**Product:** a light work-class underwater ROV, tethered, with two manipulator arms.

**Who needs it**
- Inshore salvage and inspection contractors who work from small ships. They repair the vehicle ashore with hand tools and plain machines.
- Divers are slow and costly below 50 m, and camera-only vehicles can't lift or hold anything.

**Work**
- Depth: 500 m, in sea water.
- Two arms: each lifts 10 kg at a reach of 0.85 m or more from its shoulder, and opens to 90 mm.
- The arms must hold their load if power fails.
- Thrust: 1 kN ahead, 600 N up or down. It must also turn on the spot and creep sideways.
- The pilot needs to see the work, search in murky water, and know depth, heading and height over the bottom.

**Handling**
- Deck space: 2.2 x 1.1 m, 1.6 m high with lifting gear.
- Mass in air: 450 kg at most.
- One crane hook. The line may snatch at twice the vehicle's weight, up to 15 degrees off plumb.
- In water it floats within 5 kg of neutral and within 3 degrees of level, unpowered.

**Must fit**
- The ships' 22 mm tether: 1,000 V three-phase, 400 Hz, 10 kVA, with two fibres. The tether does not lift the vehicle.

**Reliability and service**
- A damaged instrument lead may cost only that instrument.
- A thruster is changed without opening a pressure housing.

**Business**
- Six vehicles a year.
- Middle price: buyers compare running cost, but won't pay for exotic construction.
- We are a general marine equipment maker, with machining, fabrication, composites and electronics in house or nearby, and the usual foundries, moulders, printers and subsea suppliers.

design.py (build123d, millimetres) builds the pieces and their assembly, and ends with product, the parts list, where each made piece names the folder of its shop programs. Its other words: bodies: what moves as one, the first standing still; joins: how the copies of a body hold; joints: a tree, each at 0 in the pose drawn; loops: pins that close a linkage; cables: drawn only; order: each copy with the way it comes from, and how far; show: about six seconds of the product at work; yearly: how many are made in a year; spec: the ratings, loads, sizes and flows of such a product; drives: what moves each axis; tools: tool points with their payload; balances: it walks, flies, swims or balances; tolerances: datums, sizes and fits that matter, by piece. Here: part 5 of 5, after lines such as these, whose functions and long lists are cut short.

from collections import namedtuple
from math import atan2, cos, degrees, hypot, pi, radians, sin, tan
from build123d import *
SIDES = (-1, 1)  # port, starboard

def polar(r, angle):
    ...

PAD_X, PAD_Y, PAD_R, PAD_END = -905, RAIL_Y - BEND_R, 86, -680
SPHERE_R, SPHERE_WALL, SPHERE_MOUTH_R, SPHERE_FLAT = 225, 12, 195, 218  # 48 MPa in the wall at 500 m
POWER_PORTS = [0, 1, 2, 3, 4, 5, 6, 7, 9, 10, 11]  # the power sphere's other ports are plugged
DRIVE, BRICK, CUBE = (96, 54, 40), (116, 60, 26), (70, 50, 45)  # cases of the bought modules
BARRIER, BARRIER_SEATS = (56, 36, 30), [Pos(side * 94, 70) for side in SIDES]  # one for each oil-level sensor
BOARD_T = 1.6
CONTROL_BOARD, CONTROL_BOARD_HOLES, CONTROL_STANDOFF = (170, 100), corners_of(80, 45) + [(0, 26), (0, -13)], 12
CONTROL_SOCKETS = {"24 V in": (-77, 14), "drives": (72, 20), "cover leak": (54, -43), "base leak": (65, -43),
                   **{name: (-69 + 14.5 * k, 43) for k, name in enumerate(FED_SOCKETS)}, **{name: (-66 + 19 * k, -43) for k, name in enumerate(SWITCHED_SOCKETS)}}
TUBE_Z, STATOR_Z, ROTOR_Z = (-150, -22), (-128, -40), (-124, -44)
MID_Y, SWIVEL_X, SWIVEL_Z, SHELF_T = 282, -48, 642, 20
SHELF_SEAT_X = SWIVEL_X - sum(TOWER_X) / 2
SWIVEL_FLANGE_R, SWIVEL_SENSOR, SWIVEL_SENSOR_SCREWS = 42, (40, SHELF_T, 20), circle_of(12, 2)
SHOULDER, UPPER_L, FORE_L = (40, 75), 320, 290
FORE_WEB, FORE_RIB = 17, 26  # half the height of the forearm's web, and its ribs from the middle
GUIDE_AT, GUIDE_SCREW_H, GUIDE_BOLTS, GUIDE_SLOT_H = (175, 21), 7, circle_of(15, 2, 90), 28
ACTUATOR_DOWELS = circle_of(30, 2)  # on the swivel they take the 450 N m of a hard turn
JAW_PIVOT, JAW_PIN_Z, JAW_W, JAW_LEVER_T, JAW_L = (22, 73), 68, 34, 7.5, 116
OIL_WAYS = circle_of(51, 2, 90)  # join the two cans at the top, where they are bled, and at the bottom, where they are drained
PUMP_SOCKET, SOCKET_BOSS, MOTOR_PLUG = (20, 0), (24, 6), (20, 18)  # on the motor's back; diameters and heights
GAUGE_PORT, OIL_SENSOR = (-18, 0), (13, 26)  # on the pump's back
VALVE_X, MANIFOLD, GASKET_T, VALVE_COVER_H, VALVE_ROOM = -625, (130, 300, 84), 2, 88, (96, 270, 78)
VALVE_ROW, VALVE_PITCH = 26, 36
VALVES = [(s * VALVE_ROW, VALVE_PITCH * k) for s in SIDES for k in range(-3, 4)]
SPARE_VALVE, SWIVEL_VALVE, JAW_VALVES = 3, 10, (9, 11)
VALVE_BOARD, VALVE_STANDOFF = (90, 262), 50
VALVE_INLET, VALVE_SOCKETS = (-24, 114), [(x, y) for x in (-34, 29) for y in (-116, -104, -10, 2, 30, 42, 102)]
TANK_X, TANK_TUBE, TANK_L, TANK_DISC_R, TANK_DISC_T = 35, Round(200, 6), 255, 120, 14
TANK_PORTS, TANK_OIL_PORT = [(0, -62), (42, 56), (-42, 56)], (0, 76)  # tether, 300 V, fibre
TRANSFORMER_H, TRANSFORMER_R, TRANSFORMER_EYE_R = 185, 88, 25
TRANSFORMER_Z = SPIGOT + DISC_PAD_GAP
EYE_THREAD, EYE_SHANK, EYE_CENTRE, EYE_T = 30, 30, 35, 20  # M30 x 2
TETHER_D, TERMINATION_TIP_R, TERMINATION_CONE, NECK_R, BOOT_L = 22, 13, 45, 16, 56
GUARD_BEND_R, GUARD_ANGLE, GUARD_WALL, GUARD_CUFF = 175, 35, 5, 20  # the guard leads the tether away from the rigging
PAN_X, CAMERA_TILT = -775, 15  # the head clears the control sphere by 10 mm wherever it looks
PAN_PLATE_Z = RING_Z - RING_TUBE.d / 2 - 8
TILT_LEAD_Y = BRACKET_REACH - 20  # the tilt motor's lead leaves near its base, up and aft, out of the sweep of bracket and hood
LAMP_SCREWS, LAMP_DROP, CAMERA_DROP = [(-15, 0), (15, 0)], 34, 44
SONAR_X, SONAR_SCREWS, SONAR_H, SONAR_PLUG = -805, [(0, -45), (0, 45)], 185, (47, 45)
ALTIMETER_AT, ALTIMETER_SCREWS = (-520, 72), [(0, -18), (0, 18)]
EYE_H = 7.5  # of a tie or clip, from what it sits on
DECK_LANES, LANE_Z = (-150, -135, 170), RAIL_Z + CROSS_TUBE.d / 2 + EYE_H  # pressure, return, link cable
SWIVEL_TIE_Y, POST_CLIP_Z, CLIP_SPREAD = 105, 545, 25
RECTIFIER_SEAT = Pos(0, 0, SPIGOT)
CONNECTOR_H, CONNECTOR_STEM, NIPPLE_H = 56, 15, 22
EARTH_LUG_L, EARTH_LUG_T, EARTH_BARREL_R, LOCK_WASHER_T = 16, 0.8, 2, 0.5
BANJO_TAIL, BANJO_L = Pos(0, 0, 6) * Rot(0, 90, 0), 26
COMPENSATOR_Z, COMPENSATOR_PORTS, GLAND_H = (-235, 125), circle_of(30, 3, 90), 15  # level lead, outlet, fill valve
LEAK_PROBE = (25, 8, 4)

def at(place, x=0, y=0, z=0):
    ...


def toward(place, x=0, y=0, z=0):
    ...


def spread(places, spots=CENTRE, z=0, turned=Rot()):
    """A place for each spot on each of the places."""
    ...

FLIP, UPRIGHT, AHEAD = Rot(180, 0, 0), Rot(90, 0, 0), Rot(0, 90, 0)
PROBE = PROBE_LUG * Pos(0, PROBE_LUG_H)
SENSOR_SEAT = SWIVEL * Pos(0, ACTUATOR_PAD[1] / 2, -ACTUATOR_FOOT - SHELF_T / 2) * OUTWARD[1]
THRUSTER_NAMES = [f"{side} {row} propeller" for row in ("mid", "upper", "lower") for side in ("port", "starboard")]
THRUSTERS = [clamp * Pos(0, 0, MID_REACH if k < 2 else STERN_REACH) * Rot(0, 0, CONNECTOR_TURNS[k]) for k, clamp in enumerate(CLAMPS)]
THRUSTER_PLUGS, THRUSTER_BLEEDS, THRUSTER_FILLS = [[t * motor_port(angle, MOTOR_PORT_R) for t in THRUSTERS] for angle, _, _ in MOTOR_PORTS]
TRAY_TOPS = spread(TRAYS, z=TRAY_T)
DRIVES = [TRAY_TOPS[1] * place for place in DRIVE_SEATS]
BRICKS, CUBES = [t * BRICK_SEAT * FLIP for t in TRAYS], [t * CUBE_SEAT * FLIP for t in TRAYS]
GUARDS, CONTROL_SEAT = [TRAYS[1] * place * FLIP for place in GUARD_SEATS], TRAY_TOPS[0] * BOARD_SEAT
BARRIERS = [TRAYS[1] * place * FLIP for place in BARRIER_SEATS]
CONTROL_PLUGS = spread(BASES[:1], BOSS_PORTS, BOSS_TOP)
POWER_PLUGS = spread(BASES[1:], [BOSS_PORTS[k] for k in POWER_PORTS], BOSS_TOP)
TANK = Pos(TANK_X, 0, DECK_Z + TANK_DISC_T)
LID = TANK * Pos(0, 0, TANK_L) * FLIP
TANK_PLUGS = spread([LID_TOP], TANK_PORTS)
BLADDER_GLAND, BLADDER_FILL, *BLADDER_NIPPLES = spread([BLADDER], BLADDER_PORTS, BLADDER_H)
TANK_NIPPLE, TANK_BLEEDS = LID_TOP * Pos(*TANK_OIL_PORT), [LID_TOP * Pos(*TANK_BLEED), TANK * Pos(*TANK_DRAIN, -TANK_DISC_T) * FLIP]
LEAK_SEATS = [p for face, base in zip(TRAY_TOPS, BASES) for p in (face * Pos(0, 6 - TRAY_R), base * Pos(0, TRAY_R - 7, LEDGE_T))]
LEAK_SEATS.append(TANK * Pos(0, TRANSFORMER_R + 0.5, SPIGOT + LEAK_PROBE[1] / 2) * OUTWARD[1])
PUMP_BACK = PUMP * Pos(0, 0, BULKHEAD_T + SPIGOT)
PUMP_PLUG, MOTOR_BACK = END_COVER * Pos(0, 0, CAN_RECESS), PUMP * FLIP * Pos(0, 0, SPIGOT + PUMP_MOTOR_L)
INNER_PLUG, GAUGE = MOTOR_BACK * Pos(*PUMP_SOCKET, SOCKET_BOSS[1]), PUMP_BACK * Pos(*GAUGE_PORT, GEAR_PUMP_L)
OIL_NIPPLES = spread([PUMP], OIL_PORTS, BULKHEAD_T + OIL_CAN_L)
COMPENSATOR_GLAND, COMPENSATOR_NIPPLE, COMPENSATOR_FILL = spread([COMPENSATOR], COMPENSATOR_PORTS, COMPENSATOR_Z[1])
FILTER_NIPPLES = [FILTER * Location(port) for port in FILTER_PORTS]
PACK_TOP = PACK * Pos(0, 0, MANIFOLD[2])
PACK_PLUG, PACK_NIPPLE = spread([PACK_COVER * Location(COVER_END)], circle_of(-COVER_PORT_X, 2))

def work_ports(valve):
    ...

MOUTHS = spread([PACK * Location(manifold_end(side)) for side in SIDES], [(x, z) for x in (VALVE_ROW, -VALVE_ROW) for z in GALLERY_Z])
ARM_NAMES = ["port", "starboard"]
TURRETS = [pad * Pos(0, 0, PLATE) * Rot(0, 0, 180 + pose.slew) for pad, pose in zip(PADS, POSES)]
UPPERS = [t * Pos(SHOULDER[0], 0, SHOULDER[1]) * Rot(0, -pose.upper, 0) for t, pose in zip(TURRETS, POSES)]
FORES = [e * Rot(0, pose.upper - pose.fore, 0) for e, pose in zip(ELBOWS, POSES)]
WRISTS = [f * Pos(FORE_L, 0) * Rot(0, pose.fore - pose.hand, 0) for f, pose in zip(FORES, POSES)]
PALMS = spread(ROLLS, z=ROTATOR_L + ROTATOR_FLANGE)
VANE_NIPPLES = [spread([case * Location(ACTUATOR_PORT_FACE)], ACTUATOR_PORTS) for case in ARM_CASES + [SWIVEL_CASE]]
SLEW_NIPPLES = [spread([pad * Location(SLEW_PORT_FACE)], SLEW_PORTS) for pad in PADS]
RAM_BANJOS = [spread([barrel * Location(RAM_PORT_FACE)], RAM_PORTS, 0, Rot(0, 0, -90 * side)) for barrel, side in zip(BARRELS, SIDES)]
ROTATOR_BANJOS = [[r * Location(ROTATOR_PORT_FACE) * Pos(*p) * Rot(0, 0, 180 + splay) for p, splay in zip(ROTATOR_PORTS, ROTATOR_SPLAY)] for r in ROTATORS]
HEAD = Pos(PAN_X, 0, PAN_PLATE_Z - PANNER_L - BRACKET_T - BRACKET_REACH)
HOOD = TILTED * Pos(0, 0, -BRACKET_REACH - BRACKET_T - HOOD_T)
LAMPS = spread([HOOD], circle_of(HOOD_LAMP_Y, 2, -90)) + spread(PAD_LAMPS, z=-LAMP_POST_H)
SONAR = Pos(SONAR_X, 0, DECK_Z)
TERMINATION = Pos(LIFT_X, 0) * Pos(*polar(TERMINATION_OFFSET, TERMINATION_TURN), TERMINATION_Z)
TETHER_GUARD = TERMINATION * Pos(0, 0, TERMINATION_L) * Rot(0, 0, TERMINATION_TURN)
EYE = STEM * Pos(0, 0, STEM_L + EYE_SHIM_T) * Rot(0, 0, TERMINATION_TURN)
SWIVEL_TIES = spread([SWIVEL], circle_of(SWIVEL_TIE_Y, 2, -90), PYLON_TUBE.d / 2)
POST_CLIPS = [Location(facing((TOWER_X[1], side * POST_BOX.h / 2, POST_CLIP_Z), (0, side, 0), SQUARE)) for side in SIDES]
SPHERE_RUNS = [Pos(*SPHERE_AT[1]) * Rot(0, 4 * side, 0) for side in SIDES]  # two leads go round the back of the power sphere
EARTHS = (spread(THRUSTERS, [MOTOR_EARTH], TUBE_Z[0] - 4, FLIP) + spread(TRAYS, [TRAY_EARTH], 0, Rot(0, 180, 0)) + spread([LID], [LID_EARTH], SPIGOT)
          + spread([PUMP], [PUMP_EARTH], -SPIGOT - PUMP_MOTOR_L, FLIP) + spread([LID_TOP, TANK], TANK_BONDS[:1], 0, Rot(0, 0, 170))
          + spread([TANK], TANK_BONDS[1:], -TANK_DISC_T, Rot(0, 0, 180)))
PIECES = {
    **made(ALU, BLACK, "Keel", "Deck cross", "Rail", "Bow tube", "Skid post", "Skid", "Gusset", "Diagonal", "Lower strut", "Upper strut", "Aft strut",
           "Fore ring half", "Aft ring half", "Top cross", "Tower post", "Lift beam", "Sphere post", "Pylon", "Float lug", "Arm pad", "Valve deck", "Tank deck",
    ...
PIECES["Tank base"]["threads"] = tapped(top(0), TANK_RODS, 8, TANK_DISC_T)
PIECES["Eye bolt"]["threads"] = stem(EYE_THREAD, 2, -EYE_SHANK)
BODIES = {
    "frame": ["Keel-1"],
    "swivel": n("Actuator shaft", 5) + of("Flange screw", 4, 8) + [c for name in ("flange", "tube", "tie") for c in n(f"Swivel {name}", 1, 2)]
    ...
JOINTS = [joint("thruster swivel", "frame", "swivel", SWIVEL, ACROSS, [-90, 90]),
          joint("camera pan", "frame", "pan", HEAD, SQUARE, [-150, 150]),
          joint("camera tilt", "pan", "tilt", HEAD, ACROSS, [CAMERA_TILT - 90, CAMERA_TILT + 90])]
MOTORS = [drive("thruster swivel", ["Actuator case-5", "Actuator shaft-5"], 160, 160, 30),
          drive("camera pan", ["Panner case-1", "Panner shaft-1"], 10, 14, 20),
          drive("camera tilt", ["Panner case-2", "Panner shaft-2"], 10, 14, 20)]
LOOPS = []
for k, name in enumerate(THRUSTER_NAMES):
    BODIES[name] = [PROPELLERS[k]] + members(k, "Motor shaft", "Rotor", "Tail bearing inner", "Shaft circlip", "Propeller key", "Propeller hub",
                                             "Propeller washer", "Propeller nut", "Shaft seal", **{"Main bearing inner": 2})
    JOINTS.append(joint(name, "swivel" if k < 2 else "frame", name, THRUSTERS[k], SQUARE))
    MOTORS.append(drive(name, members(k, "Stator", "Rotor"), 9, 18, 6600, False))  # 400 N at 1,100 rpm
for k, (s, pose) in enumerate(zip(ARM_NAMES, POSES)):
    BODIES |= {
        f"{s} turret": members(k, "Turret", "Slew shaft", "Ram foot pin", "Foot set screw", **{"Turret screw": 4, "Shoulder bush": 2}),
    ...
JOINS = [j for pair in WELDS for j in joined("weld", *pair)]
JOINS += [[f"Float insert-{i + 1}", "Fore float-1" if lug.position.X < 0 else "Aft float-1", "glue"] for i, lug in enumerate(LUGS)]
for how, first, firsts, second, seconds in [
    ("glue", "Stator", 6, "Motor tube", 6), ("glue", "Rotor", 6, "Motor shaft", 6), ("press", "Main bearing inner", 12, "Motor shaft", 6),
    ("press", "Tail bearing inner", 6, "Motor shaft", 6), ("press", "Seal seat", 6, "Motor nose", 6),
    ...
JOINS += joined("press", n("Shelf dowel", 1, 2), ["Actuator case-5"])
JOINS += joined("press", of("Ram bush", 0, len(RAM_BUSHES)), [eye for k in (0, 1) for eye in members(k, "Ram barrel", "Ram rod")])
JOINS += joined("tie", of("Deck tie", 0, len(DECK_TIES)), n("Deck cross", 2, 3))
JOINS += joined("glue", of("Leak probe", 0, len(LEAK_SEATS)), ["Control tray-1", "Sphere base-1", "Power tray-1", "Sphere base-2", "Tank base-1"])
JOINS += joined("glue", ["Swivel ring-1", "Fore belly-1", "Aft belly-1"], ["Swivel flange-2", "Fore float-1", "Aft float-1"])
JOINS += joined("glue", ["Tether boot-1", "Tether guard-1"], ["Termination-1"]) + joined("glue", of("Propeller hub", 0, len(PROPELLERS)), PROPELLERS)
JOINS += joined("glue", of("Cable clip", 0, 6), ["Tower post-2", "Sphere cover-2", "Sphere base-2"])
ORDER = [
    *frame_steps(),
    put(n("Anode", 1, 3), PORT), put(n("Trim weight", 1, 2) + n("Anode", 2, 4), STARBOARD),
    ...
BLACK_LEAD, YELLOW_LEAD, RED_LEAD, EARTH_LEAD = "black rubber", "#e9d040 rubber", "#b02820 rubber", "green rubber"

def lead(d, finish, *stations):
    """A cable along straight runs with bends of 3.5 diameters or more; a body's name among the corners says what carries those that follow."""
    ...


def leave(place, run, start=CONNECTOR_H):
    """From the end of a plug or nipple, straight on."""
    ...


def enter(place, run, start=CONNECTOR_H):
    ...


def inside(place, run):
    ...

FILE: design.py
def power_leads():
    plugs, motors = dict(zip(POWER_PORTS, POWER_PLUGS)), THRUSTER_PLUGS
    knee = TETHER_GUARD * Pos(0, 0, GUARD_BEND_R * tan(radians(GUARD_ANGLE / 2))) * Rot(0, GUARD_ANGLE, 0)

    def to_swivel(k):
        """Up the post, then a hanging loop that winds onto the tube as it turns."""
        y, clip, tie = SIDES[k] * SWIVEL_TIE_Y, POST_CLIPS[k], SWIVEL_TIES[k]
        return [at(clip, -80, 0, EYE_H), at(clip, 115, 0, EYE_H), (125, y, 660), (100, y, 560), (15, y, 560), "swivel",
                at(tie, 63, 0, EYE_H), at(tie, -62, 0, EYE_H), *enter(motors[k], 60)]

    def round_sphere(run):
        r = (SPHERE_R + EYE_H) / cos(radians(CLIP_SPREAD))
        return [at(run, *polar(r, k * CLIP_SPREAD)) for k in (2, 0, -2)]

    return [
        lead(TETHER_D, YELLOW_LEAD, at(TETHER_GUARD), *leave(knee, 300, 0)),
        lead(12, BLACK_LEAD, *leave(TERMINATION, -60, 0), (40, 52, 900), (40, 52, 700), (130, 52, 680), (140, -62, 660), (100, -62, 600),
             *enter(TANK_PLUGS[0], 70)),
        lead(14, BLACK_LEAD, *leave(TANK_PLUGS[1], 50), (250, 110, 570), (340, 340, 428), *enter(plugs[5], 60)),
        lead(6, YELLOW_LEAD, *leave(TANK_PLUGS[2], 30), (-90, 105, 550), (-180, 180, 420), (-250, 316, 440), *enter(CONTROL_PLUGS[0], 34)),
        lead(10, BLACK_LEAD, *leave(plugs[3], 45), (430, 327, 345), (420, DECK_LANES[2], LANE_Z), (-270, DECK_LANES[2], LANE_Z), (-305, 327, 380),
             *enter(CONTROL_PLUGS[1], 45)),
        lead(10, BLACK_LEAD, *leave(plugs[4], 45), (390, 327, 370), (290, 130, 204), (270, -150, 200), (200, -190, 165), (-150, -170, 165), (-185, -290, 215),
             *enter(PUMP_PLUG, 70)),
        lead(10, BLACK_LEAD, *leave(plugs[6], 45), (380, 327, 480), (275, 120, 465), (270, -38, 465), *to_swivel(0)),
        lead(10, BLACK_LEAD, *leave(plugs[7], 45), (390, 327, 510), (285, 130, 465), (255, 38, 465), *to_swivel(1)),
        lead(10, BLACK_LEAD, *leave(plugs[0], 45), (690, 327, 440), *round_sphere(SPHERE_RUNS[0]), (640, -268, 460), *enter(motors[2], 70)),
        lead(10, BLACK_LEAD, *leave(plugs[2], 70), (555, 352, 440), *enter(motors[3], 75)),
        lead(10, BLACK_LEAD, *leave(plugs[1], 45), (690, 327, 405), *round_sphere(SPHERE_RUNS[1]), (640, -255, 400), *enter(motors[4], 60)),
        lead(10, BLACK_LEAD, *leave(plugs[9], 90), *enter(motors[5], 60)),
        lead(5, BLACK_LEAD, *leave(plugs[10], 85), (470, 375, 310), *enter(COMPENSATOR_GLAND, 40, GLAND_H)),
        lead(5, BLACK_LEAD, *leave(plugs[11], 85), (400, 375, 400), (230, 250, 410), *enter(BLADDER_GLAND, 35, GLAND_H)),
    ]


def instrument_leads():
    plugs, pan = CONTROL_PLUGS, Pos(PAN_X, 0, PAN_PLATE_Z)

    def low(k, lane):
        """From the control sphere down and forward, past the valve pack."""
        return [*leave(plugs[k], 24 + 8 * lane), (-490, 306 + 8 * lane, 400 + 8 * lane), (-545, 175, 368 + 8 * lane), (-720, 160, 368 + 8 * lane)]

    def high(k, lane):
        """From the control sphere forward under the float."""
        return [*leave(plugs[k], 24 + 8 * lane), (-500 - 5 * lane, 306 + 8 * lane, 696), (-650 - 5 * lane, 85 + 8 * lane, 696)]

    def to_hood(lane, place, drop, stub):
        """Nearly a full loose turn round the pan motor, then a loop behind the tilt motor."""
        return [at(pan, -105, 110, -46 + 8 * lane), at(pan, -110, -105, -52 + 8 * lane), "pan", at(pan, 110, -110, -70 + 8 * lane), "tilt",
                at(place, 98, 0, 30), at(place, 98, 0, -drop), at(place, stub, 0, -drop)]

    def to_lamp(place):
        return [at(place, 68, 0, -LAMP_DROP), at(place, 44, 0, -LAMP_DROP)]

    return [
        lead(8, BLACK_LEAD, *leave(plugs[2], 32), (-420, 314, 340), (-645, 270, 328), *enter(PACK_PLUG, 10)),
        lead(6, BLACK_LEAD, *low(3, 0), at(SONAR, 0, 110, 130), at(SONAR, 0, 110, SONAR_PLUG[1]), at(SONAR, 0, *SONAR_PLUG)),
        lead(5, BLACK_LEAD, *leave(plugs[13], 55), (-255, 337, 425), (-185, 175, 405), (-105, 70, 520), at(SENSOR_SEAT, -52, 0, SWIVEL_SENSOR[2] / 2),
             at(SENSOR_SEAT, -SWIVEL_SENSOR[0] / 2, 0, SWIVEL_SENSOR[2] / 2)),
        lead(6, BLACK_LEAD, *low(4, 1)[:3], (ALTIMETER_AT[0], 160, 300), (ALTIMETER_AT[0], 160, 110), (ALTIMETER_AT[0], ALTIMETER_AT[1] + 27, 110)),
        lead(5, BLACK_LEAD, *low(5, 2), (-870, 60, 300), (-860, 50, 110), at(PROBE, 10, 6, -28)),
        lead(6, BLACK_LEAD, *low(10, 3), (-730, 205, 290), (-720, 205, 71), (-807, 250, 71), *to_lamp(LAMPS[3])),
        lead(7, YELLOW_LEAD, *leave(plugs[9], 30), (-270, 312, 690), (-258, 230, 755), (-258, -260, 755), (-365, -420, 755), (-372, -420, 470), (-430, -395, 330),
             (-600, -372, 200), (-610, -450, 190), (-640, -445, 66), (-650, -262, 55), (-807, -255, 66), *to_lamp(LAMPS[2])),
        lead(6, BLACK_LEAD, *high(8, 4), at(pan, 28, 29, -20)),
        lead(6, BLACK_LEAD, *high(12, 3), *to_hood(3, HOOD, 0, 0)[:4], at(HEAD, 50, TILT_LEAD_Y, 128),
             at(HEAD, 50, TILT_LEAD_Y, 50), at(HEAD, 28.5, TILT_LEAD_Y, 28.5)),
        lead(6, BLACK_LEAD, *high(6, 0), *to_hood(0, LAMPS[0], LAMP_DROP, 44)),
        lead(6, BLACK_LEAD, *high(7, 1), *to_hood(1, HOOD, CAMERA_DROP, 62)),
        lead(6, BLACK_LEAD, *high(11, 2), *to_hood(2, LAMPS[1], LAMP_DROP, 44)),
    ]


def inner_wires():
    def module(place, size, x=0):
        return enter(place * Pos(x, 0), 22, size[2])

    def through_window(tray, angle, height):
        return [at(tray, *polar(36, angle), -40), at(tray, *polar(36, angle), height)]

    def from_probe(k):
        return [at(LEAK_SEATS[k], z=LEAK_PROBE[2]), at(LEAK_SEATS[k], z=52)]

    def service_loop(z):
        """Behind the pump motor; drawn out, it lets the end cover lie 150 mm off the can."""
        return [at(PUMP_PLUG, z=-CONNECTOR_STEM), *[at(MOTOR_BACK, x, y, z) for x, y in ((0, 0), (-40, 8), (-28, 42), (46, 38), (46, -36))]]

    lugs = spread(EARTHS, [(EARTH_LUG_L, 0)], LOCK_WASHER_T + EARTH_BARREL_R, AHEAD)
    plugs, rectifier, crown = dict(zip(POWER_PORTS, POWER_PLUGS)), LID * RECTIFIER_SEAT, TRANSFORMER_Z + TRANSFORMER_H
    monitor, precharge, inputs = GUARDS
    wires = [lead(2.5, RED_LEAD, "swivel" if k < 2 else "frame", *inside(plug, 10), at(t, 28, 0, TUBE_Z[0]), at(t, 28, 0, STATOR_Z[0]))
             for k, (t, plug) in enumerate(zip(THRUSTERS, THRUSTER_PLUGS))]
    wires += [lead(4, RED_LEAD, *service_loop(18), at(INNER_PLUG, 0, -36, 12), at(INNER_PLUG, 0, -MOTOR_PLUG[0] / 2, 12)),
              lead(2, EARTH_LEAD, *service_loop(24), at(MOTOR_BACK, 0, -36, 24), *enter(lugs[9], 12, 0)),
              lead(2.5, BLACK_LEAD, at(GAUGE, 0, OIL_SENSOR[0] / 2, 20), at(GAUGE, 0, 42, 20), at(PUMP_BACK, *OIL_WAYS[0], 40),
                   at(MOTOR_BACK, *OIL_WAYS[1], 12), at(INNER_PLUG, 0, -44, 5), at(INNER_PLUG, 0, -SOCKET_BOSS[0] / 2, -3)),
              lead(4, RED_LEAD, *inside(TANK_PLUGS[0], TANK_L + TANK_DISC_T - CONNECTOR_STEM - crown)),
              lead(5, RED_LEAD, at(TANK, 74, 0, crown), at(rectifier, 74, 0, 18), at(rectifier, BRICK[0] / 2 - 11, 0, 18)),
              lead(5, RED_LEAD, *inside(TANK_PLUGS[1], 30), at(rectifier, TANK_PORTS[1][0], -BRICK[1] / 2, 19)),
              lead(2, YELLOW_LEAD, *inside(TANK_PLUGS[0], 40), *inside(TANK_PLUGS[2], 40)[::-1]),
              lead(6, RED_LEAD, *inside(plugs[5], 40), *module(CUBES[1], CUBE)),
              lead(4, RED_LEAD, *module(CUBES[1], CUBE, 15)[::-1], *module(BRICKS[1], BRICK, -30)),
              lead(5, RED_LEAD, *inside(plugs[3], 40), *module(BRICKS[1], BRICK, 30)),
              lead(3, BLACK_LEAD, *inside(plugs[3], 40), *module(CUBES[1], CUBE, -15)),
              lead(3, RED_LEAD, *module(CUBES[1], CUBE, -8)[::-1], *module(precharge, CUBE, -12)),  # across the contactor
              lead(3, RED_LEAD, *module(CUBES[1], CUBE, 8)[::-1], *module(monitor, CUBE, 12)),
              lead(2, EARTH_LEAD, *module(monitor, CUBE, -15)[::-1], at(lugs[7], -60, 0, 10), *enter(lugs[7], 10, 0)),
              *[lead(3, BLACK_LEAD, *inside(plugs[3], 40), *module(place, CUBE)) for place in GUARDS],
              *[lead(2, BLACK_LEAD, *inside(plugs[port], 40), *module(place, BARRIER)) for port, place in zip((11, 10), BARRIERS)],
              *[lead(2, BLACK_LEAD, *inside(plugs[3], 40), *module(place, BARRIER, -8)) for place in BARRIERS],  # 24 V
              *[lead(2, BLACK_LEAD, *module(place, BARRIER, 8)[::-1], *module(inputs, CUBE, -6 * k)) for k, place in enumerate(BARRIERS, 1)],
              lead(2, BLACK_LEAD, *inside(plugs[5], 40), *module(inputs, CUBE, -18)),
              lead(2, BLACK_LEAD, *from_probe(2), *through_window(TRAY_TOPS[1], 283, 50)[::-1], *module(inputs, CUBE, 8)),
              lead(2, BLACK_LEAD, *from_probe(3), *module(inputs, CUBE, 16)),
              lead(2, BLACK_LEAD, at(LEAK_SEATS[4], 0, -LEAK_PROBE[1] / 2, 2.5), at(LEAK_SEATS[4], 0, -198, 2.5), *inside(TANK_PLUGS[1], 40)[::-1])]
    for k, (place, port) in enumerate(zip(DRIVES, (0, 9, 7, 6, 4, 2, 1))):
        angle = 360 * k / len(DRIVES)
        wires += [lead(5, BLACK_LEAD, *inside(plugs[port], 40), *through_window(TRAY_TOPS[1], angle + 12, 28), at(place, 11 - DRIVE[0] / 2, 10, 28)),
                  lead(2.5, BLACK_LEAD, *inside(plugs[3], 40), *through_window(TRAY_TOPS[1], angle, 34), at(place, 11 - DRIVE[0] / 2, 0, 34)),  # bus
                  lead(4, RED_LEAD, at(CUBES[1], 5 * k - 15, CUBE[1] / 2, 36), *through_window(TRAY_TOPS[1], angle - 12, 28), at(place, 11 - DRIVE[0] / 2, -10, 28))]
    for name, source in {"24 V in": 1, "valve pack": 2, "sonar": 3, "altimeter": 4, "depth": 5, "lamp 1": 6, "camera": 7, "pan": 8, "lamp 3": 9, "lamp 4": 10,
                         "lamp 2": 11, "tilt": 12, "multiplexer": (BRICKS[0], BRICK), "attitude": (CUBES[0], CUBE), "contactor": 1,
                         "precharge": 1, "drives": 1, "swivel": 13}.items():
        x, y = CONTROL_SOCKETS[name]
        start = inside(CONTROL_PLUGS[source], 40) if isinstance(source, int) else module(*source)[::-1]
        wires.append(lead(3, BLACK_LEAD, *start, *through_window(TRAY_TOPS[0], 270 + x + y / 2, 55), *enter(CONTROL_SEAT * Pos(x, y, CONTROL_STANDOFF), 36, BOARD_T)))
    wires.append(lead(2, YELLOW_LEAD, *inside(CONTROL_PLUGS[0], 40), *module(BRICKS[0], BRICK, 30)))
    wires.append(lead(3, BLACK_LEAD, *inside(CONTROL_PLUGS[7], 40), *module(BRICKS[0], BRICK, -30)))  # video
    for k, name in enumerate(("cover leak", "base leak")):
        over = through_window(TRAY_TOPS[0], 275, 50) * k
        wires.append(lead(2, BLACK_LEAD, *from_probe(k), *over, *enter(CONTROL_SEAT * Pos(*CONTROL_SOCKETS[name], CONTROL_STANDOFF), 36, BOARD_T)))
    board = PACK_TOP * Pos(0, 0, VALVE_STANDOFF)
    loop = [at(board, x, y, 23) for x, y in ((-14, 10), (14, 10), (14, VALVE_INLET[1]))]  # it is plugged in while the cover stands beside the pack
    wires.append(lead(3, RED_LEAD, *inside(PACK_PLUG, 45), *loop, *enter(board * Pos(*VALVE_INLET), 21, BOARD_T)))
    for (x, y), socket in zip(VALVES, VALVE_SOCKETS):
        edge = x / VALVE_ROW * (VALVE_BOARD[0] + VALVE_ROOM[0]) / 4
        for pin, finish in enumerate((BLACK_LEAD, RED_LEAD, BLACK_LEAD)):  # coil A, 24 V, coil B
            lane = 1.2 * (pin - 1)
            wires.append(lead(1, finish, at(PACK_TOP, x * (1 + 16 / VALVE_ROW), y + lane, 30), at(PACK_TOP, edge, y + lane, 30), at(board, edge, socket[1] + lane, 14),
                              *enter(board * Pos(socket[0] + 2.5 * pin, socket[1]), 12, BOARD_T)))
    for k, (lug, plug) in enumerate(zip(lugs, THRUSTER_PLUGS + [CONTROL_PLUGS[1], plugs[5], TANK_PLUGS[0]])):
        wires.append(lead(2, EARTH_LEAD, "swivel" if k < 2 else "frame", *inside(plug, 40 if k in (6, 7) else 20), *enter(lug, 10, 0)))
    lid, base, deck = lugs[-3:]
    wires += [lead(3, EARTH_LEAD, *leave(lid, 50, 0), *enter(deck, 20, 0)), lead(3, EARTH_LEAD, *leave(base, 50, 0), *enter(deck, 18, 0))]
    return wires


def supply_hoses():
    def hose(d, start, first, end, last, *corners):
        return lead(d, BLACK_LEAD, *leave(start, first, NIPPLE_H), *corners, *enter(end, last, NIPPLE_H))

    pressure, back = DECK_LANES[:2]
    hoses = [hose(8, OIL_NIPPLES[0], 30, MOUTHS[1], 30, (451, pressure, LANE_Z), (-400, pressure, LANE_Z), (-470, -202, 190)),
             hose(8, MOUTHS[0], 42, FILTER_NIPPLES[0], 50),
             hose(8, OIL_NIPPLES[1], 40, FILTER_NIPPLES[1], 40, (461, back, LANE_Z), (-350, back, LANE_Z)),
             hose(6, COMPENSATOR_NIPPLE, 22, OIL_NIPPLES[2], 22, (405, 100, 195), (440, -100, 195)),
             hose(6, BLADDER_NIPPLES[1], 145, TANK_NIPPLE, 32),
             hose(6, BLADDER_NIPPLES[0], 30, PACK_NIPPLE, 36, (-120, 190, 380), (-260, 195, 300), (-440, 205, 310))]
    for i, (port, end) in enumerate(zip(work_ports(SWIVEL_VALVE), VANE_NIPPLES[-1])):
        z = port.position.Z
        hoses.append(hose(6, port, 50, end, 35, (-405, -60, z), (-125 - 8 * i, -60, z), (-110 - 8 * i, -60 - 8 * i, 560), (60, -90 - 8 * i, 560), (70, -70, SWIVEL_Z)))
    return hoses


def arm_hoses(k):
    """The hoses lie side by side on the back of the arm, and go round the outside of elbow and wrist, where the stowed arm needs the most length."""
    s, side, upper, fore, wrist = ARM_NAMES[k], SIDES[k], UPPERS[k], FORES[k], WRISTS[k]
    hoses, on_upper, on_fore = [], GUIDE_AT[1] + GUIDE_SLOT_H, FORE_WEB + GUIDE_SLOT_H

    def source(row, j, i):
        """From the fore (0) or aft (1) row's j-th valve from the outside, port A or B, to beside the valve pack."""
        port = work_ports(7 * row + 3 + side * (3 - j))[i]
        start, bend = leave(port, 22 + 8 * j, NIPPLE_H)
        return [start, bend, (bend.X, side * (215 + 8 * j - 50 * row), bend.Z)]

    def slack(y):
        """A loop behind the arm, which is drawn out as the arm reaches and slews."""
        x, z = -360 - side * y, 228 + y
        return [(x, side * 225, z), (x, side * PAD_Y - y, z), (-600, side * PAD_Y - y, z)]

    def back_of_arm(y):
        return [*slack(y), at(upper, 15, y, 92), f"{s} upper arm", at(upper, 90, y, on_upper), at(upper, UPPER_L - 80, y, on_upper),
                at(upper, UPPER_L + 45, y, 85), f"{s} forearm"]

    def round_wrist(y):
        return [*back_of_arm(y), at(fore, 10, y, 88), at(fore, 100, y, on_fore), at(fore, FORE_L - 110, y, on_fore), at(fore, FORE_L - 20, y, 74),
                at(fore, FORE_L + 72, y, 60), f"{s} wrist"]

    for i, hand in enumerate(SIDES):
        slew, ram = SLEW_NIPPLES[k][i], RAM_BANJOS[k][i] * BANJO_TAIL
        hoses += [
            lead(6, BLACK_LEAD, *source(1, 0, i), (-590, side * 216, 205), at(slew, -side * 45, 20, 70), *enter(slew, 32, NIPPLE_H)),
            lead(6, BLACK_LEAD, *source(0, 2, i), *slack(side * (36 + 7 * i)), f"{s} turret", at(TURRETS[k], -60, side * 72, 45 + 10 * i),
                 at(TURRETS[k], 60, side * 85, 45 + 10 * i), f"{s} barrel", *enter(ram, 59, BANJO_L)),
            lead(6, BLACK_LEAD, *source(0, 0, i), *back_of_arm(12 * hand), at(fore, -55, 12 * hand, 96), *enter(VANE_NIPPLES[2 * k][i], 30, NIPPLE_H)),
            lead(6, BLACK_LEAD, *source(0, 1, i), *back_of_arm(3.5 * hand), at(fore, 10, 3.5 * hand, 88), at(fore, 100, 3.5 * hand, on_fore),
                 at(fore, FORE_L - 110, 12 * hand, on_fore), at(fore, FORE_L - 45, 12 * hand, 94), *enter(VANE_NIPPLES[2 * k + 1][i], 25, NIPPLE_H)),
        ]
        for j, lane in ((1, 21), (2, 28)):  # wrist roll, jaws
            hoses.append(lead(6, BLACK_LEAD, *source(1, j, i), *round_wrist(lane * hand), *enter(ROTATOR_BANJOS[k][2 * j - 2 + i] * BANJO_TAIL, 14, BANJO_L)))
    return hoses


CABLES = power_leads() + instrument_leads() + inner_wires() + supply_hoses() + arm_hoses(0) + arm_hoses(1)


def scene(turns, seconds, moves):
    return {"move": {**{name: 360 * turns * SIDES[k % 2] for k, name in enumerate(THRUSTER_NAMES)}, **moves}, "seconds": seconds}


def arms(slew, shoulder, elbow, pitch, roll, grip):
    values = {"shoulder": shoulder, "elbow": elbow, "wrist pitch": pitch, "wrist roll": roll, "grip": grip}
    return {f"{s} {name}": value for s, side in zip(ARM_NAMES, SIDES) for name, value in {"slew": side * slew, **values}.items()}


SHOW = [
    scene(2, 1.2, {**arms(-15, -25, 25, 70, 0, 0), "camera pan": 50}),
    scene(4, 1.5, {**arms(10, -85, 85, 80, 0, 10), "thruster swivel": 90, "camera pan": 0, "camera tilt": -20}),
    scene(5, 0.7, arms(10, -85, 85, 80, 0, 2)),
    scene(7, 1.3, {**arms(0, -45, 50, 85, 180, 2), "camera tilt": 10}),
    scene(9, 1.5, {**arms(0, 0, 0, 0, 0, 0), "thruster swivel": 0, "camera tilt": 0}),
]

product = {
    "name": "Light work-class ROV",
    "yearly": 6,
    "pieces": PIECES,
    "bodies": BODIES,
    "joins": JOINS,
    "joints": JOINTS,
    "loops": LOOPS,
    "drives": MOTORS,
    "tools": [{"on": f"Palm-{k + 1}", "at": at(palm, z=JAW_PIVOT[1] + JAW_L - 14), "payload_kg": 10} for k, palm in enumerate(PALMS)],
    "balances": True,  # it swims: the centre of buoyancy is 175 mm above the centre of mass
    "cables": CABLES,
    "order": ORDER,
    "show": SHOW,
    "tolerances": {"Swivel shelf": {"features": [{"at": [SHELF_SEAT_X + x, y, SHELF_T / 2], "position": 0.06} for x, y in ACTUATOR_DOWELS]}},
    "spec": {"size": [1955, 965, None], "volts": 1000, "watts": 9000, "ip": 68,
             "grams": 394000,
             "loads": [{"on": "Eye bolt-1", "newtons": 7800, "way": toward(lean, z=1), "at": at(EYE, z=EYE_CENTRE + 20)}
                       for lean in (Rot(), Rot(0, 15, 0), Rot(15, 0, 0))]},  # snatched at 2 g: plumb, leaning aft and leaning sideways
}
